Notes from Tuesday's visit. The customer supplies motion units to builders of assembly machines, who bolt them into their own cells. They want a four-axis SCARA robot arm for fast pick and place, about 800 a year.

**Work**
- Reach 700 mm, vertical stroke 200 mm, payload 7 kg.
- Shoulder: at least ±120°, at 420°/s. Elbow: at least ±130°, at 720°/s. Lift: 1,100 mm/s. Tool: a full turn each way, at 2,000°/s.
- It must return to a taught point within ±0.02 mm in the plane.
- Tools have up to 0.1 kg m² of inertia about the shaft.
- On a safety stop from full speed with 7 kg, every axis stands still within 0.5 s. The load must not sink then, or when power fails.
- If the control itself fails, the arm must still not swing right round. Replacing parts afterwards is accepted.
- After a power cut it knows its position without homing.

**Fit**
- Machine plates have four M8 threads, 200 x 150 mm, and two 6 mm pins, 200 mm apart along one side. The plate is usually a pedestal, so work may lie below the mounting face.
- Base with its sockets: within 320 x 200 mm. Headroom: 650 mm above the plate. Mass: 25 kg at most, as fitters lift it in by hand.
- Tools clamp on a round end, 20 mm h7, over 20 mm of length, and square up on a flat.
- Controller and servo drives (200 V) stand in the builder's cabinet. Power and signals plug in at the rear of the base.
- The builders need 15 signal cores, a network line and three air lines (6, 6 and 4 mm) out on the arm's outer link.

**Use**
- Indoors, above open products: gear grease must not drip out.
- Fitters must be able to service the lift and tool drives without teaching positions again.

## Design

## What 7 kg at 700 mm asks of each axis

I estimate the outer arm at 9 kg, centred 0.5 m out, the inner arm at 6 kg, 0.2 m out, and the shaft group at 0.8 kg.

- Shoulder inertia, stretched: 7.8 × 0.7² + 9 × 0.5² + 6 × 0.2² = 6.3 kg m². With the elbow at rest, stopping from 7.3 rad/s in 0.5 s takes 92 N m.
- Elbow: about 1.0 kg m² from 12.6 rad/s takes 25 N m.
- Lift: 7.8 × 9.81 = 77 N just to hold.
- Tool: 0.1 × 34.9 / 0.5 = 7 N m.
- Weight tilts the shoulder bearing by (7.8 × 0.7 + 9 × 0.5 + 6 × 0.2) × 9.81 = 109 N m.
- ±0.02 mm at 700 mm is 6 seconds of arc.

## Layout choices

| Question | Chosen | Alternative | Why it loses |
|---|---|---|---|
| Links | 400 + 300 mm | 350 + 350 mm | The load's inertia at the elbow grows from 7.8 × 0.3² = 0.70 to 7.8 × 0.35² = 0.96 kg m²; at the same fold the nose would also hit the cable fitting on the base's rear deck |
| Swing gears | Strain wave, 50:1 | Planetary | One minute of backlash is 0.2 mm at the tip, ten times the target |
| Elbow motor | In the outer arm, on the elbow axis | In the base, with a belt | It would save 1.15 × 0.4² = 0.18 kg m², 3 % of the inertia, for a second drive nested in the shoulder |
| Lift and tool | One shaft with screw and spline grooves, two turning nuts | Separate screw beside a spline | 510 N at a 60 mm offset tilts the shaft's guide by 31 N m |
| Tool reduction | Two belt stages, 12:1 | One stage | A 240-tooth wheel is 229 mm across; the nose is 101 mm wide |
| Lines to the outer arm | Hose arching over the inner arm | Through the joints | The lines need a 23 mm bore, but the motors sit on both joint axes with 14 mm shafts |

With all moving motors in the outer arm, the inner arm needs no wiring.

## Drives against their loads

| Axis | Drive | Rated / peak | Motor speed |
|---|---|---|---|
| Shoulder | 400 W, size 25 reducer | 47 / 127 N m | 3,500 rpm |
| Elbow | 400 W, size 20 reducer | 33 / 73 N m | 6,000 rpm |
| Lift | 150 W, 40:54 belt, 20 mm lead | 170 / 510 N | 4,900 rpm with the tool turning |
| Tool | 100 W, 20:75 and 20:64 belts | 3.4 / 10 N m | 4,000 rpm |

The screw nut must turn along with the tool, or the shaft would rise 20 mm a turn. That is in the lift motor's speed.

The final tool belt pulls 10 / 0.0306 = 327 N at the peak. At 20 N per mm of width it needs more than 16 mm, so it is 20 mm wide. The other two pull about 75 and 100 N and are 10 mm wide, good for 200 N.

Both small motors have brakes. With only the lift braked, the load would turn the shaft and spiral it down.

## Sealed joints that open from the motor side

Each reducer brings its own crossed roller bearing, so no other bearing is needed at shoulder or elbow. It is screwed to one face of a 14 mm wall. The motor, its plate and the wave generator go in as one unit from the other face, through a bore of 64 or 51 mm. Pilots centre the parts and 3 mm diamond pins clock the reducers.

Lip seals and O-rings keep the grease in. The shoulder motor hangs below its grease, so its face and plate are sealed too.

## Stacking two nuts in a low nose

The spline nut sits in the arm's floor, and the screw nut on a spacer above it. Both nut pulleys are cups: the screw nut hangs into the lower one, and the shaft's top collar sinks into the upper one. The closed tower then ends about 550 mm above the plate.

The countershaft's large wheel is a bell over its bearing holder, so its belt pulls within 2 mm of the upper bearing's middle. Motor brackets and bearing holder slide on slots to tension the belts.

## Ending a runaway swing

Stops stand 2° beyond ±132° and ±146°. A solid steel post, 22 mm thick where it is sunk 40 mm into the arm, carries a 5 mm thick TPU sleeve that meets a screw head. Peak shoulder torque presses it with 127 / 0.095 = 1.3 kN.

With the elbow at rest, a full-speed runaway of the shoulder carries 6.3 × 7.3² / 2 = 168 J. The elbow folds on impact, so I estimate that up to 85 J reach the stop. The stop screw should then bend at about 25 kN, before post and seat give at 29 kN, and be replaced. With both joints at full speed the same way, the arm carries (7.8 × 8.9² + 9 × 4.9² + 0.24 × 7.3²) / 2 = 423 J; the elbow stop's share isn't worked out.

## Lines that twist but don't wring

The hose turns freely at both ends. Its lines fill 40 % of the bore and are tied only at the base's carrier and under the user panel. Their greatest twist, 242° over 1.27 m, is 190° a metre; I specify lines rated for 360.

Two lithium cells behind the rear plate keep the absolute encoders counting.

## Pieces and processes at 800 a year

| Pieces | Material | Process | What it asks of the shape |
|---|---|---|---|
| Base, both arms | Aluminium A356 | Sand cast, milled, painted | Draft, 2.5 mm stock on machined faces |
| Cover, nose cover | PC-ABS | Injection moulded | Even 3 and 2.5 mm walls, draft |
| Motor flange and plates, nut spacer, bearing holder and spacer | Aluminium 6061-T6 | Turned, milled or both | Seats reached from the ends |
| Nut pulleys, counter wheel | Aluminium 6061-T6 | Toothed bar, turned; wheel broached | Teeth run through, no flanges |
| Countershaft | Steel C45 | Turned, milled, ground | Shoulders for bearings and pulleys |
| Motor brackets | Steel S235, 4 mm | Laser, bent, milled | Pilot bored after bending |
| Panels, legs, carrier, harness bracket, hatch, battery lid, pulley washers | Steel DC01 | Laser, bent where needed | 2 and 3 mm sheet |
| Flush lids, bottom plate, tail strip | Aluminium 5052-H32 | Laser; strip bent | 2 and 3 mm sheet |
| Stop posts; collars; end washers | 42CrMo4; stainless 303; 11SMnPb30 | Turned; collars slit | Round forms |
| Buffers | TPU | Cut | Plain rings |
| Encoder board, brake board | FR4 | Etched, populated | Flat, four corner holes |

Milling the base from solid would start from 258 × 176 × 164 mm, a 20 kg block. A sand core forms its closed room instead.

Servos, reducers, screw-spline, belts, small pulleys, bearings, fittings and connectors are bought.

## Building it and getting back in

1. The shoulder drive is lowered into the base, and the inner arm bolted on.
2. The outer arm is built up with its drives and bolted to the elbow from below.
3. The harness, already joined to hose and user panel, is plugged into the open arm. Its other plugs pass down through the base's deck.
4. The rear plate is plugged in behind the base and slides home.
5. The cover goes on last.

The cover has a slot in its tail. With four screws out and enough headroom it lifts off past the hose while every plug stays in, so belts are tensioned and the screw greased without losing a zero.

## Check against the brief

| Target | Verdict |
|---|---|
| 700 mm, 200 mm stroke | Met; the tip works from 157 mm above the mounting face to 43 mm below, hence a pedestal or table edge |
| 7 kg | Met on drive forces; the 109 N m tilt at the shoulder and the side load on the lowered shaft are to be confirmed against the bearings' ratings |
| Ranges | Met: ±132°, ±146°, ±360° |
| Speeds | Met by ratio; torque at the elbow motor's 6,000 rpm to be tested, and its reducer's speed limit confirmed |
| ±0.02 mm | To be tested |
| 0.1 kg m² tool | Met on torque: 10 N m at the peak against 7; tuning with belts in the drive to be tested |
| Stop in 0.5 s | Missed at the worst: 6.3 × 7.3 / 127 = 0.36 s with the shoulder alone, but (7.8 × 0.7 × 8.9 + 9 × 0.5 × 4.9 + 0.24 × 7.3) / 127 = 0.57 s with the elbow also at full speed the same way; that takes a shoulder drive of 145 N m, unless the customer lets the controller limit the two together. Lift met: 7.8 × (9.81 + 1.1 / 0.5) = 94 N of 510 |
| Load doesn't sink | Met at rest: the lift brake bears 0.48 × 1.35 × 2π / 0.02 = 204 N against 77, through its belt; the drop while the brakes close is to be tested, and the drives must hold the load until then |
| Runaway | To be tested by a crash, after working out the elbow stop's energy |
| Position kept | Met, while the cells last: about 2 × 2.4 Ah / 0.3 mA = 16,000 h unpowered |
| Plate pattern, tool end | Threads met: 200 x 150 mm. Pin holes 200 mm apart, but their 16 mm offset from the threads is to be confirmed by the customer. Tool end: 26 mm free below the collar for 20, though the shaft's grooves run through it; grip to be tested |
| 320 x 200 mm, 650 mm | Base met: 274 x 176 mm. Tower met: 550 mm; the hose arches higher as the shoulder swings round, to be tested. Missed in service: lifting the cover over motors and user panel takes at least 452 + 253 = 705 mm; it must be split, or more room asked for |
| 25 kg | Not shown yet: I budgeted 20 kg, but the pieces add up to about 23, too near the limit without weighing |
| Builders' lines, rear plugs | Met: 15-pin and RJ45 sockets, 6, 6 and 4 mm air; power and signal sockets at the rear |
| No gear grease out | Sealed, to be tested; the shaft's own grease film stays exposed, and needs a bellows or a grease fit for the products |
| Service without teaching | Met for tensioning and greasing once there is room to lift the cover; after a new belt or motor the zero is set again with gauges, which aren't drawn yet, to be tested |

Also to watch:
- The shoulder can use peak torque for only (47 / 127)² = 14 % of the time; the builders' cycles must be checked against that.
- The nose passes the cable fitting by just 9 mm.
- The controller must keep the shaft away from the rear plugs. If it fails, they can be hit, so a guard has to be added.

design.py (build123d, millimetres) builds the pieces and their assembly, and ends with product, the parts list, where each made piece names the folder of its shop programs. Its other words: bodies: what moves as one, the first standing still; joins: how the copies of a body hold; joints: a tree, each at 0 in the pose drawn; stops: copies that meet at the end of a range; couples: gears, screws, belts and cables; cables: drawn only; order: each copy with the way it comes from, and how far; show: about six seconds of the product at work; stands: false if it is held, hung or bolted down; mounted: what a wall, door or bench holds; edge: stands at a table's edge; in_place: wound, tied or threaded where it sits; yearly: how many are made in a year; spec: the ratings, loads, sizes and flows of such a product; drives: what moves each axis; tools: tool points with their payload; unit: two parts of one bought reducer or screw. Part 1 of 5:

FILE: design.py
"""Four-axis SCARA arm: 700 mm reach, 200 mm stroke, 7 kg payload."""

import functools
import math
from typing import NamedTuple

from build123d import *


class Holes(NamedTuple):
    """Upright holes of one size: they start at height z and run down (way -1) or up (way 1)."""

    d: float
    spots: list
    z: float
    depth: float
    way: int = -1
    through: bool = False


def polar(circle, count, first=0, x=0):
    """Evenly spaced places on a bolt circle."""
    turns = [math.radians(first + 360 * k / count) for k in range(count)]
    return [(x + circle / 2 * math.cos(a), circle / 2 * math.sin(a)) for a in turns]


def paired(*spots):
    """Each place and its mirror image across the middle plane."""
    return [(x, side * y) for x, y in spots for side in (1, -1)]


def pitch_radius(teeth):
    return teeth * BELT_PITCH / (2 * math.pi)


def span(teeth, first, second):
    """Distance between two pulleys that a belt of so many teeth pulls taut."""
    r1, r2, c = pitch_radius(first), pitch_radius(second), teeth * BELT_PITCH / 4
    for _ in range(20):
        a = math.asin((r1 - r2) / c)
        c = (teeth * BELT_PITCH - r1 * (math.pi + 2 * a) - r2 * (math.pi - 2 * a)) / (2 * math.cos(a))
    return c


def stop_spot(post_r, screw_r, head, angle):
    """Where a stop screw stands, so that the buffer meets its head at that joint angle."""
    apart = math.acos((post_r**2 + screw_r**2 - ((BUFFER_D + head) / 2) ** 2) / (2 * post_r * screw_r))
    at = math.radians(180 - angle) - apart
    return screw_r * math.cos(at), screw_r * math.sin(at)


# Shop standards
PITCH = {3: 0.5, 4: 0.7, 5: 0.8, 6: 1, 8: 1.25, 10: 1.5, 12: 1.75}
CLEAR = {3: 3.4, 4: 4.5, 5: 5.5, 6: 6.6, 8: 9}
CAP_HEAD = {3: (5.5, 2.5), 4: (7, 3), 5: (8.5, 4), 6: (10, 5), 8: (13, 6), 10: (16, 8), 12: (18, 10)}  # ISO 4762: head, key
BUTTON_HEAD = {3: (5.7, 1.65, 2), 4: (7.6, 2.2, 2.5), 6: (10.5, 3.3, 4)}  # ISO 7380: head, height, key
SUNK_HEAD = 6.72  # ISO 10642 M3
WASHER_T, TERMINAL_T = 0.8, 0.8
DRILL_POINT = 140
FIT = 0.03  # play of a pilot, taken off the spigot
LEAD_IN = 0.5
EDGE_BREAK = 0.3  # on the cut edges of the castings that a hand meets
STOCK = 2.5  # machining stock on the castings, which the foundry solution treats, quenches and ages (T6) before they are machined
DRAFT, POCKET_DRAFT = 1.1, 2
SHEET, PLATE, LID = 2, 3, 3  # sheet; steel plates that are tapped M3; aluminium lids
CLINCH_HOLE, EARTH_STUD, USER_STUD = 4.2, (4, 12), (6, 10)  # drilled for M3 clinch nuts and standoffs; thread and length of the pressed studs
CORD, GROOVE_W, GROOVE_DEPTH = 1.5, 2.2, 1.15  # O-rings on faces
DOWEL_D, DOWEL_L, DOWEL_PRESS = 3, 10, 0.02  # diamond pins that clock the motor flange and both faces of each reducer, which their pilots centre
DIAMOND_D, DIAMOND_LAND, DIAMOND_WAIST = 2.96, 0.6, 2.2  # their heads let a hole lie 0.09 nearer to its pilot or further from it
GAUGE_D, GAUGE_DEPTH = 4, 6  # H7 holes for the pins of the gauges that set the encoders' zeros
REAM_STOCK, REAM_ROOM = 0.2, 1.5  # the drill before a reamer is so much smaller, and goes so much deeper

# Axes
INNER_LINK, OUTER_LINK = 400, 300
SHOULDER_RANGE, ELBOW_RANGE, ROLL_RANGE = 132, 146, 360  # folded against its stop, the nose passes the conduit fitting by 9
OVERTRAVEL = 2  # degrees from the end of a range to its stop
STROKE, LIFT_OVERTRAVEL = 200, 2  # working stroke, and from each end of it to a buffer
RATIO = 50  # both reducers


class Servo(NamedTuple):
    frame: float
    flange: float
    length: float
    encoder: float
    pilot: float
    pilot_h: float
    circle: float
    screw: int
    shaft: float
    shaft_l: float


class Reducer(NamedTuple):
    teeth_d: float
    spline_d: float
    spline_w: float
    spline_circle: float
    spline_screw: int
    race_d: float
    ring_d: float
    ring_circle: float
    ring_screws: int
    length: float
    pilot: float
    inner_seal: float
    outer_seal: float
    cam_way: float  # bore in the wall, through which the wave generator goes in on the motor's shaft
    plate_d: float
    plate_circle: float


class Series(NamedTuple):
    """A family of board headers; end is what the body is longer than its row of pins."""

    name: str
    pitch: float
    end: float
    width: float
    height: float
    plugged: float


PH, XH = Series("PH", 2, 3.9, 4.5, 6, 8), Series("XH", 2.5, 4.9, 5.75, 7, 9.8)  # JST

# Bought drives
BIG_SERVO = Servo(60, 8, 68, 24, 50, 3, 70, 5, 14, 30)  # 400 W, standard 60 mm flange
SMALL_SERVO = Servo(40, 5, 62, 22, 30, 2.5, 46, 4, 8, 25)  # 150 W, standard 40 mm flange
ROLL_SERVO = SMALL_SERVO._replace(length=44, encoder=20)  # 100 W on the same flange
BRAKE_L = 32  # in the lift and the roll motor
MOTOR_SEAL, PLATE_SEAL = 53, 61  # O-rings on the shoulder's motor and round its plate, which hang under the grease
SHOULDER_GEAR = Reducer(63.5, 85, 10, 77, 4, 94, 120, 108, 16, 34, 90, 67, 95, 64, 98, 88)  # size 25
ELBOW_GEAR = Reducer(50.8, 70, 8, 62, 3, 77, 100, 88, 12, 32, 72, 53.5, 77, 51, 86, 76)  # size 20
SPLINE_SCREWS, BRIM, RING_L = 12, 3, 19
MOTOR_WALL, MOTOR_PLATE_T = 14, 9  # between a reducer and its motor: the wall, and the plate that the motor is screwed to
PLATE_SPIGOT, PLATE_THROAT, PLATE_SEAT, PLATE_SEAL_Z, PLATE_SCREW_TURN = 6, 40, 4, 2.5, 15
MOTOR_GAP = MOTOR_WALL + MOTOR_PLATE_T
SHAFT_SHOULDER, SMALL_SHOULDER = 4, 3  # from a motor's face to the shoulder of its shaft
BIG_KEY, SMALL_KEY = (5, 16, 3), (3, 14, 1.8)  # DIN 6885: width, length, depth in the shaft
BIG_KEY_AT, SMALL_KEY_AT, KEY_PLAY = 18, 16, 0.2  # from a motor's face to its key's middle; over a key's back
END_WASHER_D, END_WASHER_T, END_WASHER_NOSE = 22, 3, 1.5
RING_GRIP = 22  # arm under the heads of the ring screws
PULLEY_WASHER_D, END_TAP_DEPTH, END_GAP = 14, 8, 0.5  # an M3 screw draws each keyed pulley against its shoulder

# Stops. The polyurethane takes the drives' peak torque and an overrun at teaching speed. At full speed with 7 kg up to 85 J arrive, for the elbow folds:
# the stop screw, which is then renewed, bends at about 25 kN, and the solid post and its seat bear 29 kN
POST_D, POST_LIP, POST_LIP_H, POST_SHANK, POST_SUNK, POST_PLAY, POST_BOSS_R = 14, 15.6, 1, 22, 40, 0.05, 18
POST_TAP = Holes(6, [(0, 0)], 0, 15, 1)
BUFFER_D, BUFFER_H = 24, 9
SHOULDER_POST_R, ELBOW_POST_R, ELBOW_SCREW_R = 95, 70, 76
SHOULDER_STOP_SCREW, ELBOW_STOP_SCREW, STOP_HEAD_SUNK = 12, 10, 2
SHOULDER_STOPS = paired(stop_spot(SHOULDER_POST_R, SHOULDER_POST_R, CAP_HEAD[SHOULDER_STOP_SCREW][0], SHOULDER_RANGE + OVERTRAVEL))
ELBOW_STOPS = [(x - INNER_LINK, y) for x, y in paired(stop_spot(ELBOW_POST_R, ELBOW_SCREW_R, CAP_HEAD[ELBOW_STOP_SCREW][0], ELBOW_RANGE + OVERTRAVEL))]

# Base: origin on the shoulder axis, on the table
BASE_R, COLLAR_R, BASE_H = 76, 81, 164
BASE_WALL, BASE_FLOOR, BASE_ROOF, DECK_ROOF = 6, 12, 140, 146
FLARE_Z, FLARE_SLOPE, FLARE_END = 127, 0.25, 115
BASE_FRONT, BASE_REAR, DECK_Z, DECK_X, DECK_RAMP = -84, 174, 155, 91, 6
CROWN = 0.7  # draft raises deck and rear by so much at the parting line
WAIST_X, HOOD_X, GROOVE_TOP = 143, 157, 144
GROOVE_RIB_Z, GROOVE_RIB_T = 44, 4
WAIST_Y, HOOD_Y, GROOVE_Y, FOOT_Y = 64, 63, 53, 88  # half widths
FOOT_H, FOOT_R, HEEL = 16, 16, 11
RELIEF_FROM, RELIEF_TO, RELIEF_H = -32, 119, 5
CHEEK_X, CHEEK_FROM, CHEEK_TO = 168, 53, 108
MARK_Y, MARK_W, MARK_DEPTH, MARK_Z, MARK_PITCH = 78, 18, 7, 152, 26  # the notch and flat on the collar that locate the shoulder's setting gauge
CONDUIT_X, CONDUIT_THREAD, CONDUIT_PITCH, CONDUIT_THREAD_L = 141, 32, 1.5, 11  # M32 x 1.5 conduit entry
CONDUIT_PLATE, CONDUIT_OPENING, CONDUIT_SEAT_Z = (110, 166, 35), (116, 160, 24), DECK_Z - LID  # from, to, half width; the harness's plugs pass the opening
FLANGE_D, FLANGE_ROOM, FLANGE_T, FLANGE_SPIGOT, FLANGE_CIRCLE = 144, 145, 8, 100, 132
SHOULDER_SEAT = BASE_H - SHOULDER_GEAR.spline_w
FLOOR_WINDOW = (-16, 104, 48)  # from, to, half width
BOTTOM_PLATE = (-26, 113, 62)
REAR_SEAT, REAR_FROM, REAR_TO, REAR_Y = 162, 15, 148, 56  # recess of the rear plate
REAR_WINDOW = (22, 141, 38)  # from, to, half width
FOOT_HOLES = Holes(CLEAR[8], paired((-60, 75), (140, 75)), 0, FOOT_H, 1, True)  # M8 table bolts
FOOT_SPOT_D, FOOT_SPOT_Z, FOOT_POINT = 18, 13.5, 118  # so deep that a long drill's point breaks the edges of seat and hole
LOCATING_HOLES = Holes(6, [(-44, 75), (156, 75)], 0, FOOT_H + 1, 1, True)  # H7, for a round and a diamond pin in the table
FLANGE_DOWEL = Holes(DOWEL_D, [(FLANGE_CIRCLE / 2, 0)], BASE_H - FLANGE_T, DOWEL_L / 2)
FLANGE_TAPS = Holes(5, polar(FLANGE_CIRCLE, 8, 22.5), BASE_H - FLANGE_T, BASE_H - FLANGE_T - BASE_ROOF, -1, True)
SHOULDER_STOP_SINKS = Holes(CAP_HEAD[SHOULDER_STOP_SCREW][0] + 0.5, SHOULDER_STOPS, BASE_H, STOP_HEAD_SUNK)
SHOULDER_STOP_TAPS = Holes(SHOULDER_STOP_SCREW, SHOULDER_STOPS, BASE_H, BASE_H - BASE_ROOF, -1, True)
CONDUIT_TAPS = Holes(3, paired((119, 29.5), (157, 29.5)), CONDUIT_SEAT_Z, CONDUIT_SEAT_Z - REAR_WINDOW[1], -1, True)
BOTTOM_TAPS = Holes(4, paired((0, 55), (80, 55)), RELIEF_H, BASE_FLOOR - RELIEF_H, 1, True)
BASE_EARTH_TAP = Holes(4, [(138, 0)], 0, BASE_FLOOR, 1, True)  # under the conduit plate's opening, which lets the driver in
REAR_SCREWS = [(side * 45, z) for z in (26, 82, 138) for side in (1, -1)]  # y, z
REAR_SEAT_TAPS = Holes(4, REAR_SCREWS, REAR_SEAT, 8)  # along x
MARK_TAPS = Holes(4, [(k * MARK_PITCH / 2, MARK_Z) for k in (-1, 1)], -MARK_Y, 6)  # along y

# Rear plate: y across, z above the table
POWER_AT, SIGNAL_AT = (-19, 39), (19, 39)
ROUND_PLUG_D, ROUND_PLUG_OUT, ROUND_PLUG_THREAD = 28, 25, 22
REAR_AIR, REAR_EARTH = [(27.5, z) for z in (61, 77, 93)], (0, 50)
REAR_DSUB, REAR_NETWORK = (-12, 80), (6.5, 83)  # both upright
BATTERY_Z, BATTERY_WINDOW, BATTERY_LID, BATTERY_SCREWS = 121.5, (62, 38), (78, 42), 70
TRAY, TRAY_SCREWS, CELL_D, CELL_L, CELL_PITCH = (58, 36, 11), 30, 14.3, 50.3, 19  # two AA cells
TRAY_HOLE_DEPTH = 7
DSUB_SHELL, DSUB_CUT, DSUB_SCREWS, DSUB_IN = (27.5, 10.7), (28.5, 12), 33.3, 13  # 15-pin D-sub, shell A, whose rear shell passes through the plate
NETWORK_CUT, NETWORK_SCREWS, NETWORK_IN = (16, 15), 24, 22  # RJ45
NETWORK_THROUGH, NETWORK_PLUG = 24, 10  # depth of the rear plate's RJ45 coupler, and of the angled plug behind it
AIR_THREAD = 12  # M12 x 1 bulkhead
AIR_TUBES = (6, 4, 6)
LOCK_H, LOCK_FLATS = 5, 4.75  # screw locks of a D-sub, tapped 4-40 UNC

# Board carrier: screwed to the rear plate, it draws out with it, and its plugs face the motor. Places on it run toward -y, and up from the table
CARRIER_X, CARRIER_HALF, CARRIER_FOOT, CARRIER_TOP, CARRIER_WINDOW = 108, 35, 25, 114, (36, 30)
CARRIER_WAIST = (-26, 40, 50)  # its edge beside the air tubes, and the heights between which it steps in
CARRIER_FLANGE, CARRIER_SCREWS = (20, 57, 99), [(-26.5, z) for z in (64, 92)]  # inner edge, from, to; y, z on the rear plate
DRAW_OUT, LID_OUT = 180, 100  # how far rear plate and battery lid come away with all leads plugged in
SHELF_L, SHELF_EDGE, SHELF_TIES = 72, 2, (50, 16.5)  # the shelf on which the harness is tied, and x, y between its ties
ENCODER_BOARD, ENCODER_BOARD_AT, BOARD_T, BOARD_R, BOARD_INSET, STANDOFF_H = (56, 42), (3, 82), 1.6, 2, 4.5, 8
ENCODER_SOCKETS = [(x, 2) for x in (16, 7, -7, -16)]  # shoulder, elbow, lift, roll
SIGNAL_SOCKET, CELL_SOCKETS = (0, -14), [(x, 15) for x in (15, -15)]
MOTOR_COUPLER, SIGNAL_COUPLER, SHOULDER_COUPLER = ((26, 10), (-8, 39), 0), ((22, 8), (-5.5, 53), 180), ((10, 10), (22, 43), 90)  # body, place and turn
COUPLER_EAR, COUPLER_T, COUPLER_OUT = 4.5, 2, 14
EARTH_BAR, EARTH_BAR_AT, EARTH_BAR_SCREWS, EARTH_WAYS, EARTH_WAY_PITCH = (55, 7, 8), (3, 108.5), 48, 7, 6

# Inner arm: origin on the shoulder axis, at its underside
INNER_Z, INNER_H, SHOULDER_R, ELBOW_R = 177, 52, 70.5, 51.5
BEAM_INSET, BEVEL_H, BEVEL_W = 1, 12, 6
TAIL_LUG_X, TAIL_LUG_H, TAIL_LUG_W = 75, 6, 12
INNER_WALL, INNER_DECK, RIB = 7.5, 6, 5
RIB_NODES = [(-125, 1), (-185, -1), (-245, 1), (-308, -1)]  # x and side of the zigzag ribs' ends
STOP_PAD_X, STOP_PAD_T = -308, 20
SHOULDER_RING_Z = SHOULDER_SEAT + SHOULDER_GEAR.length - INNER_Z
RING_ROOM, PILOT_DEPTH = SHOULDER_GEAR.ring_d + 2, 4
CAP_D, CAP_SEAT, DOME_R, TROUGH_R, TROUGH_W, GREASE_R, GREASE_TOP = 128, 128.6, 42, 61, 14, 30, 39
ELBOW_CORE_R, ELBOW_CORE_TOP = 33, 41
GREASE_Z, GREASE_SPOT_D, GREASE_SPOT_Y, GREASE_TAP_DEPTH = 23, 12, 67, 10
GREASE_SEAL = (6.7, 11, 1)  # bonded seal M6 under the plug
GREASE_WAY = GREASE_SPOT_Y - GREASE_R + 3
ELBOW_MARKS = Holes(4, [(-INNER_LINK, 10), (-INNER_LINK, 24)], -ELBOW_R, 8)  # along y
ARM_LID_INSET, ARM_LID_CLEAR = 4, 66
SHOULDER_RING_HOLES = Holes(CLEAR[4], polar(SHOULDER_GEAR.ring_circle, SHOULDER_GEAR.ring_screws, 11.25), SHOULDER_RING_Z + RING_GRIP, RING_GRIP, -1, True)
ELBOW_RING_HOLES = Holes(CLEAR[4], polar(ELBOW_GEAR.ring_circle, ELBOW_GEAR.ring_screws, 15, -INNER_LINK), INNER_H, RING_GRIP, -1, True)
ELBOW_RING_SINKS = Holes(7.5, ELBOW_RING_HOLES.spots, 0, INNER_H - RING_GRIP, 1)
VENT_WELL_R, VENT_PITCH, VENT_TAP = 14, 1, Holes(8, [(0, 0)], GREASE_TOP + 8, 8, -1, True)  # M8 x 1; lets the air out as the grease goes in
CAP_TAPS = Holes(3, polar(72, 4, 45), INNER_H - LID, 7)
ARM_LID_TAPS = Holes(3, paired((-125, 54), (-308, 45)) + [(-185, -51), (-245, 48), (-439, 0)], LID, 7, 1)
SHOULDER_POST_HOLE, POST_WEB = Holes(CLEAR[POST_TAP.d], [(-SHOULDER_POST_R, 0)], INNER_H, INNER_H - POST_SUNK, -1, True), 2 * POST_BOSS_R
SHOULDER_POST_SINK = Holes(11, SHOULDER_POST_HOLE.spots, INNER_H, 6.5)
ELBOW_STOP_TAPS = Holes(ELBOW_STOP_SCREW, ELBOW_STOPS, INNER_H, STOP_PAD_T, -1, True)
SHOULDER_RING_DOWEL = Holes(DOWEL_D, [(SHOULDER_GEAR.ring_circle / 2, 0)], SHOULDER_RING_Z, DOWEL_L / 2, 1)
ELBOW_RING_DOWEL = Holes(DOWEL_D, [(ELBOW_GEAR.ring_circle / 2 - INNER_LINK, 0)], INNER_H, DOWEL_L / 2)
SHOULDER_GAUGE_HOLE = Holes(GAUGE_D, [(0, -66)], 0, GAUGE_DEPTH, 1)  # over the base's notch at shoulder zero

# Belts, 3GT: teeth of the belt, of the driving and of the driven pulley; width. They bear 20 N for each mm of width
BELT_PITCH, BELT_BACK, BELT_LAND = 3, 0.8, 0.38
TOOTH_H, TOOTH_R, TOOTH_FLANK = 1.14, 0.85, 20  # the round tooth, and the groove of every pulley
LIFT_BELT = (110, 40, 54, 10)  # 75 N at the peak
ROLL_BELT = (90, 20, 75, 10)  # 100 N at the peak
SPLINE_BELT = (150, 20, 64, 20)  # 330 N at the peak
PULLEY_HUB_D, PULLEY_FLANGE, PULLEY_PLAY = 16, 1.2, 1.3

# Outer arm: origin on the elbow axis, at the lower edge of its band
OUTER_Z, OUTER_H, TAIL_R, NOSE_R = 247, 52, 63.5, 50.5
BELLY, BELLY_INSET, BELLY_END = 6, 4, -54
OUTER_WALL, OUTER_CAST_WALL, PAD_Z, PAD_Y = 5.5, 7.1, 37, 33.5
NOSE_X = -OUTER_LINK
LIFT_MOTOR_X = NOSE_X + span(*LIFT_BELT[:3])
COUNTER_X = NOSE_X + span(*SPLINE_BELT[:3])
ROLL_MOTOR_X = COUNTER_X + span(*ROLL_BELT[:3])
ELBOW_SEAT = INNER_Z + INNER_H + ELBOW_GEAR.length - OUTER_Z
ELBOW_ROOM_D, ELBOW_ROOM_Z, ELBOW_FLOOR, ELBOW_BOSS_R = 104, 6, 13, 43
NUT_SEAT_Z, NUT_WELL_D, HORSESHOE_X = 2, 70, -248
CHANNEL_Y = 28  # half width of the long belt's way through the horseshoe
SLOT_Y, SLOT_PITCH, SLOT_TRAVEL, BRACKET_L, BRACKET_Y = 39.5, 22, 4, 44, 45.5
LEG_X, LEG_Y, LEG_T, LEG_FOOT, LEG_SCREW_Y, LEG_TOE = -43, 32, 3, 24, 45, 51
PAD_GAPS = [(LIFT_MOTOR_X + 20, COUNTER_X - 20), (COUNTER_X + 20, ROLL_MOTOR_X - 20)]  # between the pads along each side
COVER_INSET, COVER_SUNK, COVER_BOSS_R = 4, 2, 4.7
REBATE_INSET, MOTOR_SEAT_D = COVER_INSET - 0.3, 2 * ELBOW_BOSS_R + 1
COVER_SCREWS = [(-282, 43.2), (-21, 54.4)]
HATCH_X, HATCH, HATCH_WINDOW = -135, (59, 76), (34, 56)
NUT_D, NUT_BODY, NUT_FLANGE, NUT_FLANGE_T, NUT_CIRCLE, NUT_PROUD = 39.5, 48, 64, 6, 56, 5  # rotary nuts of a 20 mm screw-spline
SPLINE_NUT_L, SPLINE_RING_L, SPLINE_PULLEY_CIRCLE = 59, 31, 30
SCREW_NUT_L, SCREW_RING_L, SCREW_PULLEY_CIRCLE, SCREW_NUT_PROUD = 45, 21, 31, 7
SPLINE_NUT_TAPS = Holes(4, polar(NUT_CIRCLE, 6, 30, NOSE_X), NUT_SEAT_Z, NUT_SEAT_Z + BELLY, -1, True)
SPACER_SCREWS = paired((-31, 24.5), (43, 33.5))
SPACER_TAPS = Holes(4, [(NOSE_X + x, y) for x, y in SPACER_SCREWS], PAD_Z, 10)
SLOT_TAPS = Holes(4, paired(*[(x + k * SLOT_PITCH / 2, SLOT_Y) for x in (LIFT_MOTOR_X, COUNTER_X, ROLL_MOTOR_X) for k in (-1, 1)]), PAD_Z, 10)
LEG_TAPS = Holes(4, paired(*[(LEG_X + k * LEG_FOOT / 4, LEG_SCREW_Y) for k in (-1, 1)]), PAD_Z, 10)
COVER_TAPS = Holes(4, paired(*COVER_SCREWS), OUTER_H - COVER_SUNK, 10)
NOSE_SCREWS = paired((0, 39.5)) + [(80, 0)]
NOSE_BLIND_TAPS = Holes(3, [(NOSE_X + x, y) for x, y in NOSE_SCREWS[:2]], -BELLY, 7, 1)
FLOOR_TAPS = Holes(3, paired((HATCH_X - 23.5, 22), (HATCH_X + 23.5, 22)) + [(NOSE_X + NOSE_SCREWS[2][0], 0)], -BELLY, BELLY, 1, True)
EARTH_TAP, EARTH_BOSS_R = Holes(4, [(17, -48)], PAD_Z, 9), 8  # beside the user panel, which lets the driver by
ELBOW_POST_HOLE = Holes(CLEAR[POST_TAP.d], [(-ELBOW_POST_R, 0)], PAD_Z, PAD_Z + BELLY - POST_SUNK, -1, True)
POST_RIB, POST_RIB_H = 8, 30  # across the tub, through the post's boss
TAIL_LEDGE_X, TAIL_GROOVE_X, TAIL_GROOVE_W, TAIL_GROOVE_DEPTH = 50, 54, 2.5, 4  # the tail strip stands in this groove
ELBOW_GAUGE_HOLE = Holes(GAUGE_D, [(0, -57)], 0, GAUGE_DEPTH, 1)  # over the inner arm's two threads at elbow zero
ROLL_GAUGE_HOLE = Holes(GAUGE_D, [(-200, 42)], -BELLY, GAUGE_DEPTH, 1)  # for the fork that squares the tool flat and sets its height
PEEP_D, PEEP_Z, PEEP_PLUG_D = 14, 24, 18  # plugged hole in the nose, which looks onto the long belt

# Drives of the shaft
SHAFT_D, SHAFT_BORE, SHAFT_LEAD, SHAFT_TIP = 20, 14, 20, 145  # tool end 20 h7
COLLAR_D, COLLAR_H, COLLAR_Z, COLLAR_SLIT, COLLAR_SCREW_X, COLLAR_SEAT = 40, 12, 171, 1.5, 14.5, 5
TOP_COLLAR_H, SNAP_WIRE, SNAP_RECESS, SNAP_GAP = 8, 2, 22.2, 4  # DIN 7993 ring, which the top collar's recess keeps in its groove
LIFT_BUFFER_D, LIFT_BUFFER_BORE, LIFT_BUFFER_H = 38, 21, 4  # polyurethane, bonded to each collar
THRUST_BORE, THRUST_D, THRUST_T = 22, 38, 1.5  # lets the screw nut turn on under the buffer, so that it can't jam there
SPACER_R, SPACER_Y, SPACER_REAR, SPACER_T, SPACER_H, SPACER_HUB, SPACER_SPIGOT = 44, 37.5, 49, 8, 14, 66, 2
PULLEY_WEB, PULLEY_BORE, PULLEY_PILOT, PULLEY_PILOT_H, PULLEY_SINK = 5, 20.6, 24, 1.8, 2.4
SPLINE_PULLEY_H, SPLINE_PULLEY_CUP, SCREW_PULLEY_H, SCREW_PULLEY_CUP = 21, 50, 14, 42
SPLINE_PULLEY_Z = NUT_SEAT_Z + NUT_FLANGE_T + NUT_PROUD
SCREW_PULLEY_Z = PAD_Z + SPACER_H + NUT_FLANGE_T + SCREW_NUT_PROUD
LOW_BELT_Z, HIGH_BELT_Z = SPLINE_PULLEY_Z + SPLINE_PULLEY_H / 2, SCREW_PULLEY_Z + SCREW_PULLEY_H / 2
UP_STOP = OUTER_Z + SPLINE_PULLEY_Z - SPLINE_NUT_L - COLLAR_Z - COLLAR_H - LIFT_BUFFER_H
DOWN_STOP = UP_STOP - STROKE - 2 * LIFT_OVERTRAVEL
TOP_COLLAR_Z = OUTER_Z + SCREW_PULLEY_Z + PULLEY_WEB + THRUST_T + LIFT_BUFFER_H - DOWN_STOP
SNAP_Z = TOP_COLLAR_Z + TOP_COLLAR_H - SNAP_WIRE / 2 - SHAFT_TIP
SHAFT_L = SNAP_Z + 1.5 * SNAP_WIRE
BRACKET_T, BRACKET_H, BRACKET_INSIDE, BRACKET_PILOT = 4, 47, 50, SMALL_SERVO.pilot + 0.1
HOLDER_T, HOLDER_H, HOLDER_HUB, HOLDER_FLOOR, HOLDER_THROAT = 7, 44, 38, 2, 24
BEARING_BORE, BEARING_D, BEARING_W, BEARING_GAP = 12, 28, 8, 22  # 6001
CLIP_T, CLIP_GROOVE_D, CLIP_GROOVE_W = 1.2, 29.4, 1.3  # DIN 472
COUNTER_END_D, COUNTER_COLLAR_D = 10, 15
WHEEL_H, WHEEL_CUP, WHEEL_CUP_H, WHEEL_BODY, WHEEL_WEB, WHEEL_HUB, WHEEL_HUB_L = 12, 42, 17, 50, 4, 20, 18
WHEEL_Z = HIGH_BELT_Z - WHEEL_H / 2
CLIP_GROOVE_Z = HOLDER_FLOOR + 2 * BEARING_W + BEARING_GAP
SCREW_NUT_TAPS = Holes(4, polar(NUT_CIRCLE, 6, 30), SPACER_H, SPACER_H + SPACER_SPIGOT, -1, True)
BRACKET_TAPS = Holes(4, polar(SMALL_SERVO.circle, 4, 45), BRACKET_H, BRACKET_T, -1, True)
COUNTER_Z, BEARING_PRESS = PAD_Z + HOLDER_FLOOR, 0.01

# Cover: origin on the elbow axis, at its rim
COVER_Z, COVER_WALL, COVER_DRAFT, COVER_EDGE = OUTER_H - COVER_SUNK, 3, 1.75, 7
COVER_FRONT = [(0, -346.5), (55, -344.8), (105, -343), (150, -338.8), (200, -333.2), (265, -325.8)]  # height, x of the nose
TOWER_FRONT, TOWER_PEAK, TOWER_FOOT, DECK_REAR = (-329, 241), (-243, 254), (-223, 169.5), (50, 157.5)
TOWER_ROUND = 12
TAIL_BEVEL_Z, TAIL_BEVEL_R, TAIL_BEVEL_ANGLE = 130, 58, 16  # the tail leans in toward the deck
FLUTE_R, FLUTE_TOP_R, FLUTE_LEAN, FLUTE_LEDGE = 4.5, 7.5, 2, 4
LEDGE_ROUND = 0.8  # as much as the screw's head leaves room for
WELL, WELL_R, WELL_GAP = (-168, 30, 33), 10, 0.5  # from, to, half width; it has no floor, and its skirt ends so far above the legs
TAIL_SLOT, TAIL_SLOT_DRAFT = 21, 0.6  # half width at the deck: the cover lifts off past swivel and conduit, with all plugs left in
SHUT_OFF, SHUT_OFF_X, TAIL_FLARE = 3, 55, 25  # the mould shuts across the slot at this lean, from this x at the rim; outside that face the slot flares

# User panel: it comes with the harness, and stands on its legs before the cover goes on
PANEL_Z, PANEL_PLAY, PANEL_TONGUE = 202, 0.6, 43
LEG_TAB, LEG_TAB_X, LEG_TAB_Y, PANEL_SCREW_Y = 16, 56, 19.5, 25.5
TAIL_TAB, TAIL_SCREWS = 28, paired((34.5, 11))  # the tail strip hangs under the panel's tongue, and closes the cover's slot
CLAMP_X, CLAMP_Y, CLAMP_Z, CLAMP_W, CLAMP_H, CLAMP_TAB, CLAMP_SCREW_Y = -29, -16.5, 154, 42, 68, 14, 8.5  # harness bracket
TIE_PITCH, TIE_SPAN, TIE_REACH, TIE_W, TIE_T, TIE_SLOT = 12, 26, 10, 3.6, 1.1, (5, 2.5)  # two cable ties round each end of the harness
SWIVEL_X, SWIVEL_D, SWIVEL_H = 6, 35, 17
SWIVEL_FLANGE, SWIVEL_T, SWIVEL_SCREWS, SWIVEL_HOLE = 42, 3.5, 34, 30
BEND_D, BEND_R, SOCKET_D, SOCKET_FROM, SOCKET_TO = 28, 28, 37, 33, 66
CONDUIT_D, CONDUIT_BORE, FITTING_D, FITTING_H, FITTING_NUT_D, FITTING_NUT_H = 29, 23, 35, 89, 39, 31
FITTING_SPIGOT, HOSE_SEAT = 9, 12  # above the fitting's waist: the spigot on which its sleeve turns, and the end of the hose
LAMP_AT, LAMP_D, LAMP_H, LAMP_THREAD = (-81, 13), 18, 20, 16
BUTTON_AT, BUTTON_H, BUTTON_THREAD = (-51, 18), 11, 12
EARTH_POST_AT, POST_WASHER = (-31, 0), (6.4, 12, 1.6)  # for the user's tool
PANEL_EARTH = (-74, -20)  # stud of the protective earth, under the panel
PANEL_AIR = [(-136, -16), (-136, 0), (-136, 16)]  # like the two sockets, ahead of where swivel and conduit sweep
PANEL_DSUB, PANEL_NETWORK = (-155, 0), (-116, 0)
BRAKE_BOARD, BRAKE_BOARD_Z = (36, 44), 158  # its middle, on the back of the harness bracket
SUPPLY_SOCKET, BRAKE_SOCKETS = (0, 13), [(-12.5, -10), (-5, -10)]  # 4 pins; roll and lift brake, 2 pins and wired alike
BUTTON_SOCKET, LAMP_SOCKET = (3.5, -10), (12.5, -10)  # 3 pins, and 2 of a larger series, so that no lead fits in the wrong place

# Nose cover: origin on the shaft's axis, against the belly
NOSE_WALL, NOSE_FLANGE_R, NOSE_TAIL_R, NOSE_TAIL_X = 2.5, 46, 10, 79
NOSE_PROFILE = [(32.5, 0), (31, -17), (29.5, -18.5), (26.5, -29), (25.5, -30), (25.2, -40)]
FAIRING = [(20, 16, 19.5), (70, 10, 9)]  # x, half width, depth
NOSE_ROUND, FAIRING_BLEND = 1.3, 2  # inside corners, whose outsides are rounded with one wall more; where the fairing meets the boss

UP = (Align.CENTER, Align.CENTER, Align.MIN)
DOWN = (Align.CENTER, Align.CENTER, Align.MAX)


def lean(height, angle):
    return height * math.tan(math.radians(angle))


def lozenge(rear_r, front_r, length, x=0):
    """Two circles and their tangents: the rear one about x, the front one that far toward -x."""
    s = (rear_r - front_r) / length
    c = math.sqrt(1 - s * s)
    a, b = (x - rear_r * s, rear_r * c), (x - length - front_r * s, front_r * c)
    with BuildSketch() as plan:
        with BuildLine():
            ThreePointArc((a[0], -a[1]), (x + rear_r, 0), a)
            Line(a, b)
            ThreePointArc(b, (x - length - front_r, 0), (b[0], -b[1]))
            Line((b[0], -b[1]), (a[0], -a[1]))
        make_face()
    return plan.sketch


def outline(points, plane=Plane.XZ):
    """A closed polygon; on the XZ plane it is the half section of a turned piece."""
    turn = sum(a[0] * b[1] - a[1] * b[0] for a, b in zip(points, [*points[1:], points[0]]))
    with BuildSketch(plane) as figure:
        with BuildLine():
            Polyline(points if turn > 0 else points[::-1], close=True)
        make_face()
    return figure.sketch


def pad(x0, x1, half, r, z=0):
    """A rectangle with round corners, even about the middle plane."""
    with BuildSketch(Plane.XY.offset(z)) as figure:
        with Locations(((x0 + x1) / 2, 0)):
            RectangleRounded(x1 - x0, 2 * half, r)
    return figure.sketch


def at_height(figure, z):
    return figure.moved(Location((0, 0, z)))


def rounded(figure, r):
    """The same figure with all its corners rounded."""
    faces = []
    for face in figure.faces():
        sharp = [v for v in face.vertices() if len(ways := [e.tangent_at(0 if (e @ 0 - Vector(v)).length < 1e-5 else 1) for e in face.edges() if e.distance_to(v) < 1e-5]) == 2 and abs(ways[0].dot(ways[1])) < 0.995]
        faces.append(face.fillet_2d(r, sharp))
    return Sketch(faces)


def drill_depth(holes):
    """Depth of the full core hole under a blind thread."""
    return holes.depth + 2 * PITCH[holes.d]


def core_d(d):
    return round(d - PITCH[d], 1)


def aimed(holes):
    return [Location((x, y, holes.z), (0 if holes.way > 0 else 180, 0, 0)) for x, y in holes.spots]


def cut(profile, places):
    """A turned form at each place, to be taken out of a piece."""
    with BuildPart() as form:
        revolve(outline(profile), Axis.Z)
    return [form.part.moved(place) for place in places]


def tap(holes, places=None):
    """Threads at their major diameter; a blind one ends in its core hole and the drill's point."""
    r, core = holes.d / 2, core_d(holes.d) / 2
    if holes.through:
        profile = [(0, -0.1), (r, -0.1), (r, holes.depth + 1), (0, holes.depth + 1)]
    else:
        end = drill_depth(holes)
        profile = [(0, -0.1), (r, -0.1), (r, holes.depth), (core, holes.depth), (core, end), (0, end + core / math.tan(math.radians(DRILL_POINT / 2)))]
    add(cut(profile, places or aimed(holes)), mode=Mode.SUBTRACT)


def drill(holes):
    add(cut([(0, -0.1), (holes.d / 2, -0.1), (holes.d / 2, holes.depth + holes.through), (0, holes.depth + holes.through)], aimed(holes)), mode=Mode.SUBTRACT)


def ream(holes):
    """H7 holes; a blind one ends in the drilled hole and the drill's point."""
    r, core, end = holes.d / 2, (holes.d - REAM_STOCK) / 2, holes.depth + REAM_ROOM
    floor = [(0, holes.depth)] if holes.through else [(core, holes.depth), (core, end), (0, end + core / math.tan(math.radians(DRILL_POINT / 2)))]
    add(cut([(0, -1), (r, -1), (r, holes.depth), *floor], aimed(holes)), mode=Mode.SUBTRACT)


def bore(d, x, z, depth, way=-1, lead_in=LEAD_IN):
    """A seat with a flat floor and a chamfered mouth."""
    mouth = [(d / 2 + lead_in, 0), (d / 2, lead_in)] if lead_in else [(d / 2, 0)]
    add(cut([(0, 0), *mouth, (d / 2, depth), (0, depth)], aimed(Holes(d, [(x, 0)], z, depth, way))), mode=Mode.SUBTRACT)


def groove_of(ring_bore):
    """Inner and outer diameter of an O-ring's groove."""
    return ring_bore + CORD - GROOVE_W, ring_bore + CORD + GROOVE_W


def seal_groove(ring_bore, x, z, way=-1):
    inside, outside = (d / 2 for d in groove_of(ring_bore))
    add(cut([(inside, -0.1), (outside, -0.1), (outside, GROOVE_DEPTH), (inside, GROOVE_DEPTH)], aimed(Holes(0, [(x, 0)], z, 0, way))), mode=Mode.SUBTRACT)


def drum(r, z0, z1, x=0, y=0, draft=DRAFT, mode=Mode.ADD):
    """A cast round that has radius r at z0 and narrows toward z1."""
    with Locations(Location((x, y, z0), (0 if z1 > z0 else 180, 0, 0))):
        Cone(r, r - lean(abs(z1 - z0), draft), abs(z1 - z0), align=UP, mode=mode)


def trim(z, way):
    """Faces the part in hand at that height, from above (way 1) or below."""
    with Locations((0, 0, z)):
        Box(1200, 400, 40, align=UP if way > 0 else DOWN, mode=Mode.SUBTRACT)


def plate_spots(gear):
    """The screws of a motor plate, two on each side of the motor."""
    return paired(*[polar(gear.plate_circle, 1, 90 + k * PLATE_SCREW_TURN)[0] for k in (-1, 1)])


def spline_dowel(gear, way=1):
    return polar(gear.spline_circle, 1, way * 180 / SPLINE_SCREWS)


def gear_holes(gear, z, way):
    """Where a reducer and its motor plate are fixed to the two faces of a wall; z is the plate's face."""
    screw = gear.spline_screw
    spots = polar(gear.spline_circle, SPLINE_SCREWS)
    return (
        Holes(CLEAR[screw], spots, z, MOTOR_WALL, way, True),
        Holes({3: 6, 4: 8}[screw], spots, z, screw + 1, way),
        Holes(4, plate_spots(gear), z, 9, way),
        Holes(DOWEL_D, spline_dowel(gear, way), z + way * MOTOR_WALL, DOWEL_L / 2, -way),
    )


def key_seat(key, shaft, z):
    """Where a key lies in its shaft, on the +x side."""
    return Location((shaft / 2 - key[2], 0, z), (0, 90, 0))


def shaft_keyway(key, shaft, z):
    with BuildSketch(Plane(key_seat(key, shaft, z))) as slot:
        SlotOverall(key[1], key[0])
    extrude(slot.sketch, key[0], mode=Mode.SUBTRACT)


def keyway_reach(key, shaft):
    """From a hub's axis to the floor of its keyway."""
    return shaft / 2 + key[0] - key[2] + KEY_PLAY


def hub_keyway(key, shaft):
    Box(keyway_reach(key, shaft), key[0], 200, align=(Align.MIN, Align.CENTER, Align.CENTER), mode=Mode.SUBTRACT)


def tangent(r, x, y):
    """Where a line from (x, y) touches a circle about the origin, on the +y side."""
    a = math.atan2(y, x) + math.acos(r / math.hypot(x, y))
    return r * math.cos(a), r * math.sin(a)


def teardrop(r, x, y, end):
    """A round front whose sides run through (x, y) and on to x = end."""
    tx, ty = tangent(r, x, y)
    far = y + (y - ty) / (x - tx) * (end - x)
    with BuildSketch() as plan:
        with BuildLine():
            ThreePointArc((tx, ty), (-r, 0), (tx, -ty))
            Polyline((tx, -ty), (end, -far), (end, far), (tx, ty))
        make_face()
    return plan.sketch


def base_side(x):
    """Half width of the base's body."""
    tx, ty = tangent(BASE_R, WAIST_X, WAIST_Y)
    return ty + (WAIST_Y - ty) * (x - tx) / (WAIST_X - tx)


def side_form(points, half):
    """A side view drawn out both ways from the parting plane y = 0, with draft."""
    with BuildPart() as form:
        for way in (1, -1):
            extrude(outline(points), half, dir=(0, way, 0), taper=DRAFT)
    return form.part


@functools.cache
def base_skin():
    """The base's outside as cast, with stock on foot and top."""
    low, high = -STOCK - 1, BASE_H + STOCK + 1
    rise = lean(FOOT_Y, DRAFT)
    flare = (high - FLARE_Z) * FLARE_SLOPE
    with BuildPart() as collar:
        loft([at_height(teardrop(BASE_R - 1, WAIST_X, WAIST_Y - 1, HOOD_X), FLARE_Z - 1 / FLARE_SLOPE), at_height(teardrop(BASE_R + flare, WAIST_X, WAIST_Y + flare, HOOD_X), high)], ruled=True)
        extrude(teardrop(COLLAR_R, FLARE_END, base_side(FLARE_END), HOOD_X), high, dir=(0, 0, 1), mode=Mode.INTERSECT)
    with BuildPart() as foot:
        add(side_form([(BASE_FRONT - 5, low - 5), (BASE_REAR + 5, low - 5), (BASE_REAR + 5, FOOT_H + rise), (BASE_FRONT - 5, FOOT_H + rise)], FOOT_Y + 1))
        with BuildSketch(Plane.XY.offset(low)):
            with Locations((BASE_FRONT, 0)):
                front = Rectangle(BASE_REAR - BASE_FRONT + 2, 2 * FOOT_Y, align=(Align.MIN, Align.CENTER))
            fillet(front.vertices().group_by(Axis.X)[0], FOOT_R)
        extrude(amount=2 * FOOT_H, mode=Mode.INTERSECT)
    with BuildPart() as skin:
        extrude(at_height(teardrop(BASE_R, WAIST_X, WAIST_Y, HOOD_X + 1), low), high - low, dir=(0, 0, 1))
        add(collar.part)
        with Locations(((HOOD_X + BASE_REAR) / 2, 0, low)):
            Box(BASE_REAR - HOOD_X + 2, 2 * HOOD_Y, high - low, align=UP)
        for side in (1, -1):
            # groove ahead of the hood, with a rib across it, and the flat of the setting gauge
            for z0, z1 in ((FOOT_H - 1, GROOVE_RIB_Z - GROOVE_RIB_T / 2), (GROOVE_RIB_Z + GROOVE_RIB_T / 2, GROOVE_TOP)):
                floor = outline([(HOOD_X - 4, z0 + 1), (HOOD_X - 0.5, z0 + 1), (HOOD_X - 0.5, z1 - 0.5), (HOOD_X - 4, z1 - 0.5)], Plane.XZ.offset(side * GROOVE_Y))
                mouth = outline([(WAIST_X - 2, z0), (HOOD_X, z0), (HOOD_X, z1), (WAIST_X - 2, z1)], Plane.XZ.offset(side * (WAIST_Y + 2)))
                loft([floor, mouth], ruled=True, mode=Mode.SUBTRACT)
            with Locations((0, side * (MARK_Y + 10), FLARE_Z)):
                Box(100, 20, 60, align=UP, mode=Mode.SUBTRACT)
        add(foot.part)
        deck, rear, cheek = DECK_Z + CROWN, BASE_REAR + CROWN, CHEEK_X + 1
        add(side_form([(BASE_FRONT + 0.1, low - 3), (rear - HEEL + low - 3, low - 3), (rear, HEEL), (rear, CHEEK_FROM - 3), (cheek, CHEEK_FROM), (cheek, CHEEK_TO), (rear, CHEEK_TO + 3),
                       (rear, deck), (DECK_X + DECK_RAMP, deck), (DECK_X - 2, high), (BASE_FRONT + 0.1, high)], FOOT_Y + 1), mode=Mode.INTERSECT)
        on_foot = skin.edges().filter_by_position(Axis.Z, FOOT_H, FOOT_H + rise + 0.5).filter_by_position(Axis.X, -BASE_R, WAIST_X / 1.5)
        fillet([e for e in on_foot if abs(e.center().Y) < BASE_R and e.length > 100], 3)
    return skin.part


@functools.cache
def base_core(prints=12):
    """The sand core: the room inside and its three openings, which run on as prints."""
    with BuildPart() as core:
        extrude(at_height(teardrop(BASE_R - BASE_WALL, WAIST_X, WAIST_Y - BASE_WALL, HOOD_X), BASE_FLOOR), DECK_ROOF - BASE_FLOOR, dir=(0, 0, 1))
        rear = WAIST_X + 5
        extrude(outline([(rear, -44), (rear - 16, -60), (HOOD_X + 5, -60), (HOOD_X + 5, 60), (rear - 16, 60), (rear, 44)], Plane.XY), BASE_H, dir=(0, 0, 1), mode=Mode.SUBTRACT)
        extrude(outline([(-BASE_R, BASE_ROOF), (DECK_X, BASE_ROOF), (DECK_X + 10, DECK_ROOF + 1), (-BASE_R, DECK_ROOF + 1)]), FOOT_Y, both=True, mode=Mode.SUBTRACT)
        fillet(core.edges(), 3)
        with Locations((0, 0, BASE_ROOF - 1)):
            Cylinder(FLANGE_SPIGOT / 2 - STOCK, BASE_H - BASE_ROOF + 1 + prints, align=UP)
        with Locations((0, 0, BASE_H - FLANGE_T + STOCK)):
            Cylinder(FLANGE_D / 2 - STOCK, FLANGE_T - STOCK + prints, align=UP)
        extrude(pad(*FLOOR_WINDOW, 12, -prints), prints + BASE_FLOOR + 1)
        z0, z1, half = REAR_WINDOW
        with BuildSketch(Plane.YZ.offset(rear - 1)):
            with Locations((0, (z0 + z1) / 2)):
                RectangleRounded(2 * half, z1 - z0, 6)
        extrude(amount=REAR_SEAT - rear + 2)
        extrude(Plane.YZ.offset(REAR_SEAT) * rear_recess(), BASE_REAR + prints - REAR_SEAT)
    return core.part


def rear_recess(play=0):
    """Outline of the rear plate's seat: y across, z up."""
    with BuildSketch() as figure:
        with Locations((0, (REAR_FROM + REAR_TO) / 2)):
            RectangleRounded(2 * (REAR_Y - play), REAR_TO - REAR_FROM - 2 * play, 7 - play)
    return figure.sketch


def conduit_recess(play=0):
    x0, x1, half = CONDUIT_PLATE
    return pad(x0 + play, x1 - play, half - play, 6.5 - play)


def conduit_opening():
    return pad(*CONDUIT_OPENING, 7)


FOOT_SINKS = Holes(20, FOOT_HOLES.spots, FOOT_H + lean(FOOT_Y - FOOT_HOLES.spots[0][1], DRAFT), lean(FOOT_SPOT_D / 2, 90 - FOOT_POINT / 2) + EDGE_BREAK)

def make_base():
    sink_r, sink_lip = FOOT_SINKS.d / 2, FOOT_SINKS.depth - lean(FOOT_SINKS.d / 2, 90 - FOOT_POINT / 2)
    with BuildPart() as base:
        add(base_skin())
        add(base_core(), mode=Mode.SUBTRACT)
        trim(0, -1)
        trim(BASE_H, 1)
        extrude(outline([(RELIEF_FROM - RELIEF_H, -1), (RELIEF_FROM - RELIEF_H, 0), (RELIEF_FROM, RELIEF_H), (RELIEF_TO, RELIEF_H), (RELIEF_TO + RELIEF_H, 0), (RELIEF_TO + RELIEF_H, -1)]), FOOT_Y + 1, both=True, mode=Mode.SUBTRACT)
        drill(FOOT_HOLES._replace(depth=FOOT_H + 2))
        drill(Holes(FOOT_SPOT_D, FOOT_HOLES.spots, FOOT_SPOT_Z + 5, 5))
        add(cut([(0, -4), (sink_r, -4), (sink_r, sink_lip), (0, FOOT_SINKS.depth)], aimed(FOOT_SINKS)), mode=Mode.SUBTRACT)
        ream(LOCATING_HOLES._replace(depth=FOOT_H + 2))
        tap(BOTTOM_TAPS)
        tap(BASE_EARTH_TAP)
        # seat of the motor flange
        bore(FLANGE_ROOM, 0, BASE_H, FLANGE_T, lead_in=0)
        bore(FLANGE_SPIGOT, 0, BASE_H - FLANGE_T, BASE_H - FLANGE_T - BASE_ROOF + 1)
        tap(FLANGE_TAPS)
        ream(FLANGE_DOWEL)
        drill(SHOULDER_STOP_SINKS)
        tap(SHOULDER_STOP_TAPS)
        # seat of the conduit plate, and the way in for the harness
        extrude(at_height(conduit_recess(), CONDUIT_SEAT_Z), 2 * LID, mode=Mode.SUBTRACT)
        extrude(at_height(conduit_opening(), CONDUIT_SEAT_Z), -CONDUIT_TAPS.depth - 1, mode=Mode.SUBTRACT)
        tap(CONDUIT_TAPS)
        # a notch and two threads for the setting gauge
        with Locations((0, -MARK_Y, BASE_H)):
            Box(MARK_W, 20, MARK_DEPTH, align=DOWN, mode=Mode.SUBTRACT)
        tap(MARK_TAPS, [Location((x, MARK_TAPS.z, z), (-90, 0, 0)) for x, z in MARK_TAPS.spots])
        tap(REAR_SEAT_TAPS, [Location((REAR_SEAT, y, z), (0, -90, 0)) for y, z in REAR_SCREWS])
    return base.part


def beam_half(x):
    """Half width of the inner arm's beam at its underside."""
    return SHOULDER_R - BEAM_INSET + (SHOULDER_R - ELBOW_R) * x / INNER_LINK


def beam_plan(inset, x0, x1):
    return outline([(x0, inset - beam_half(x0)), (x0, beam_half(x0) - inset), (x1, beam_half(x1) - inset), (x1, inset - beam_half(x1))], Plane.XY)


@functools.cache
def inner_arm_skin():
    """Two drums and a bevelled beam, as cast, with stock below and on top of the drums."""
    low, high, knee = -STOCK, INNER_H + STOCK, INNER_H - BEVEL_H
    sections = []
    for x in (0, -INNER_LINK):
        y = beam_half(x)
        side = [(y + lean(STOCK, DRAFT), low), (y - lean(knee, DRAFT), knee), (y - lean(knee, DRAFT) - BEVEL_W, INNER_H)]
        sections.append(outline(side + [(-u, z) for u, z in side[::-1]], Plane.YZ.offset(x)))
    with BuildPart() as skin:
        loft(sections, ruled=True)
        drum(SHOULDER_R + lean(STOCK, DRAFT), low, high)
        drum(ELBOW_R + lean(STOCK, DRAFT), low, high, -INNER_LINK)
        loft([pad(SHOULDER_R - 8, TAIL_LUG_X + 0.5, TAIL_LUG_W / 2, 2, low), pad(SHOULDER_R - 8, SHOULDER_R + 1, TAIL_LUG_W / 2 - 1, 2, TAIL_LUG_H)], ruled=True)  # lug on the tail
    return skin.part


def rib_pockets():
    """The pockets between the zigzag ribs, seen from below."""
    def wall(x, side):
        return x, side * (beam_half(x) - INNER_WALL)

    (first, lead), (last, tail) = RIB_NODES[0], RIB_NODES[-1]
    nodes = [wall(first, -lead), *(wall(*node) for node in RIB_NODES), wall(last, -tail)]
    shapes = []
    for a, b, c in zip(nodes, nodes[1:], nodes[2:]):
        into = math.copysign(RIB / 2, c[0] - a[0]) / 0.87
        ahead, behind = (a[0] + into, math.copysign(1, a[1])), (c[0] - into, math.copysign(1, c[1]))
        tip = b[0] + into * (a[0] == b[0]) - into * (b[0] == c[0])
        shapes.append([wall(*ahead), (tip, b[1] - math.copysign(RIB, b[1])), wall(*behind)])
    for side in (1, -1):  # beside the web that carries the stop post
        shapes.append([(first + RIB / 2, side * POST_WEB / 2), (-SHOULDER_R - 1, side * POST_WEB / 2), wall(-SHOULDER_R + 12, side), wall(first + RIB / 2, side)])
    return [rounded(outline(points, Plane.XY), 9).face() for points in shapes]


def shoulder_trough():
    """The hollows under the cap in which the shoulder's screws and the vent plug sit, as cast."""
    floor, high = SHOULDER_RING_HOLES.z + STOCK, INNER_H + STOCK
    with BuildPart() as trough:
        revolve(outline([(DOME_R, high), (DOME_R + 1, floor + 2), (DOME_R + 3, floor), (TROUGH_R - 4.6, floor), (TROUGH_R - 2.6, floor + 2), (TROUGH_R - 1.6, high)]), Axis.Z)
        drum(VENT_WELL_R, high, VENT_TAP.z, draft=15)
    return trough.part


@functools.cache
def inner_arm_casting():
    low, high = -STOCK, INNER_H + STOCK
    with BuildSketch() as shallow:
        add(beam_plan(INNER_WALL, STOP_PAD_X - RIB / 2, -INNER_LINK + ELBOW_R + 4))
    with BuildPart() as pockets:
        for face, roof in [(f, INNER_H - INNER_DECK) for f in rib_pockets()] + [(rounded(shallow.sketch, 6).face(), INNER_H - STOP_PAD_T)]:
            extrude(at_height(face, low), roof - low, dir=(0, 0, 1), taper=POCKET_DRAFT)
        drum(ELBOW_CORE_R, low, ELBOW_CORE_TOP, -INNER_LINK, draft=POCKET_DRAFT)
        fillet([e for f in pockets.faces().filter_by(Plane.XY) if f.center().Z > 0 for e in f.edges()], 3)
    with BuildPart() as casting:
        add(inner_arm_skin())
        add(pockets.part, mode=Mode.SUBTRACT)
        ring, seat = RING_ROOM / 2 - STOCK, SHOULDER_RING_Z - STOCK
        revolve(outline([(0, low), (ring, low), (ring - 1, seat), (GREASE_R + 1, seat), (GREASE_R - 1, GREASE_TOP - 3), (GREASE_R - 4, GREASE_TOP), (0, GREASE_TOP)]), Axis.Z, mode=Mode.SUBTRACT)
        add(shoulder_trough(), mode=Mode.SUBTRACT)
    return casting.part


def arm_lid_plan(play=0):
    """Outline of the rebate under the inner arm."""
    inset = ARM_LID_INSET + play
    with BuildSketch() as plan:
        add(lozenge(SHOULDER_R - inset, ELBOW_R - inset + 1, INNER_LINK))
        with Locations((-50, 0)):
            Rectangle(200, 200, align=(Align.MIN, Align.CENTER), mode=Mode.SUBTRACT)
        Circle(ARM_LID_CLEAR + play, mode=Mode.SUBTRACT)
        with Locations((-SHOULDER_POST_R / 2, 0)):
            SlotCenterToCenter(SHOULDER_POST_R, POST_WEB - 2 + 2 * play, mode=Mode.SUBTRACT)  # round the stop post's seat
    return rounded(plan.sketch, 6.5 - play)


def make_inner_arm():
    with BuildPart() as arm:
        add(inner_arm_casting())
        trim(0, -1)
        trim(INNER_H, 1)
        # shoulder: the reducer from below, its screws and the cap from above
        bore(RING_ROOM, 0, 0, SHOULDER_RING_Z, 1, lead_in=0)
        bore(SHOULDER_GEAR.pilot, 0, SHOULDER_RING_Z, PILOT_DEPTH, 1)
        seal_groove(SHOULDER_GEAR.outer_seal, 0, SHOULDER_RING_Z, 1)
        bore(CAP_SEAT, 0, INNER_H, LID, lead_in=0)
        revolve(outline([(TROUGH_R - TROUGH_W, SHOULDER_RING_HOLES.z), (TROUGH_R, SHOULDER_RING_HOLES.z), (TROUGH_R, INNER_H), (TROUGH_R - TROUGH_W, INNER_H)]), Axis.Z, mode=Mode.SUBTRACT)
        drill(SHOULDER_RING_HOLES)
        tap(CAP_TAPS)
        tap(VENT_TAP)
        # elbow: the reducer from above, its screws from below
        bore(ELBOW_GEAR.pilot, -INNER_LINK, INNER_H, PILOT_DEPTH)
        seal_groove(ELBOW_GEAR.outer_seal, -INNER_LINK, INNER_H)
        drill(ELBOW_RING_HOLES)
        drill(ELBOW_RING_SINKS)
        tap(ELBOW_STOP_TAPS)
        for holes in (SHOULDER_RING_DOWEL, ELBOW_RING_DOWEL, SHOULDER_GAUGE_HOLE):
            ream(holes)
        extrude(arm_lid_plan(), LID, dir=(0, 0, 1), mode=Mode.SUBTRACT)
        tap(ARM_LID_TAPS)
        bore(POST_SHANK, -SHOULDER_POST_R, 0, POST_SUNK, 1)
        drill(SHOULDER_POST_HOLE)
        drill(SHOULDER_POST_SINK)
        # grease port, and two threads for the elbow's setting gauge
        spot, way = GREASE_SPOT_D / 2, core_d(6) / 2
        add(cut([(0, -4), (spot, -4), (spot, 0), (3, 0), (3, GREASE_TAP_DEPTH), (way, GREASE_TAP_DEPTH), (way, GREASE_WAY), (0, GREASE_WAY)], [Location((0, -GREASE_SPOT_Y, GREASE_Z), (-90, 0, 0))]), mode=Mode.SUBTRACT)
        tap(ELBOW_MARKS, [Location((x, ELBOW_MARKS.z, z), (-90, 0, 0)) for x, z in ELBOW_MARKS.spots])
    return arm.part


def band(inset):
    """Plan of the outer arm at its rim, set in by so much."""
    return lozenge(TAIL_R - inset, NOSE_R - inset, OUTER_LINK)


def drafted(figure, z0, z1, angle):
    """A plan at z0, drawn to z1 while it narrows."""
    with BuildPart() as form:
        extrude(at_height(figure, z0), abs(z1 - z0), dir=(0, 0, z1 - z0), taper=angle)
    return form.part


@functools.cache
def outer_arm_skin():
    """The blue band and the belly under it, as cast."""
    with BuildSketch() as belly:
        add(band(BELLY_INSET))
        with Locations((BELLY_END, 0)):
            Rectangle(200, 200, align=(Align.MIN, Align.CENTER), mode=Mode.SUBTRACT)
    with BuildPart() as skin:
        add(drafted(band(-lean(STOCK, DRAFT)), OUTER_H + STOCK, 0, DRAFT))
        chamfer(skin.edges().group_by(Axis.Z)[0], 1)
        add(drafted(rounded(belly.sketch, 10), 0, -BELLY - STOCK, 8))
    return skin.part


def tub(wall):
    """Plan of the room inside a wall, up to the ledge at the tail."""
    with BuildSketch() as plan:
        add(band(wall))
        with Locations((TAIL_LEDGE_X + OUTER_WALL - wall, 0)):
            Rectangle(TAIL_R, 2 * TAIL_R, align=(Align.MIN, Align.CENTER), mode=Mode.SUBTRACT)
    return plan.sketch


def rim_room(wall=OUTER_WALL, boss_r=COVER_BOSS_R, corner=6.5):
    """The room inside the rim, round the four bosses of the cover screws."""
    with BuildSketch() as plan:
        add(tub(wall))
        with Locations(*COVER_TAPS.spots):
            Circle(boss_r, mode=Mode.SUBTRACT)
    return rounded(plan.sketch, corner)


def elbow_hollow():
    """The stepped hole for the elbow's drive, as cast."""
    room, seat, pilot = (d / 2 - STOCK for d in (ELBOW_ROOM_D, ELBOW_GEAR.spline_d, ELBOW_GEAR.cam_way))
    step, face, top = ELBOW_ROOM_Z - STOCK, ELBOW_SEAT - STOCK, ELBOW_SEAT + MOTOR_WALL + STOCK
    with BuildPart() as hollow:
        revolve(outline([(0, 0), (room, 0), (room - 1, step), (seat, step), (seat - 1, face), (pilot, face), (pilot - 1, top), (0, top)]), Axis.Z)
    return hollow.part
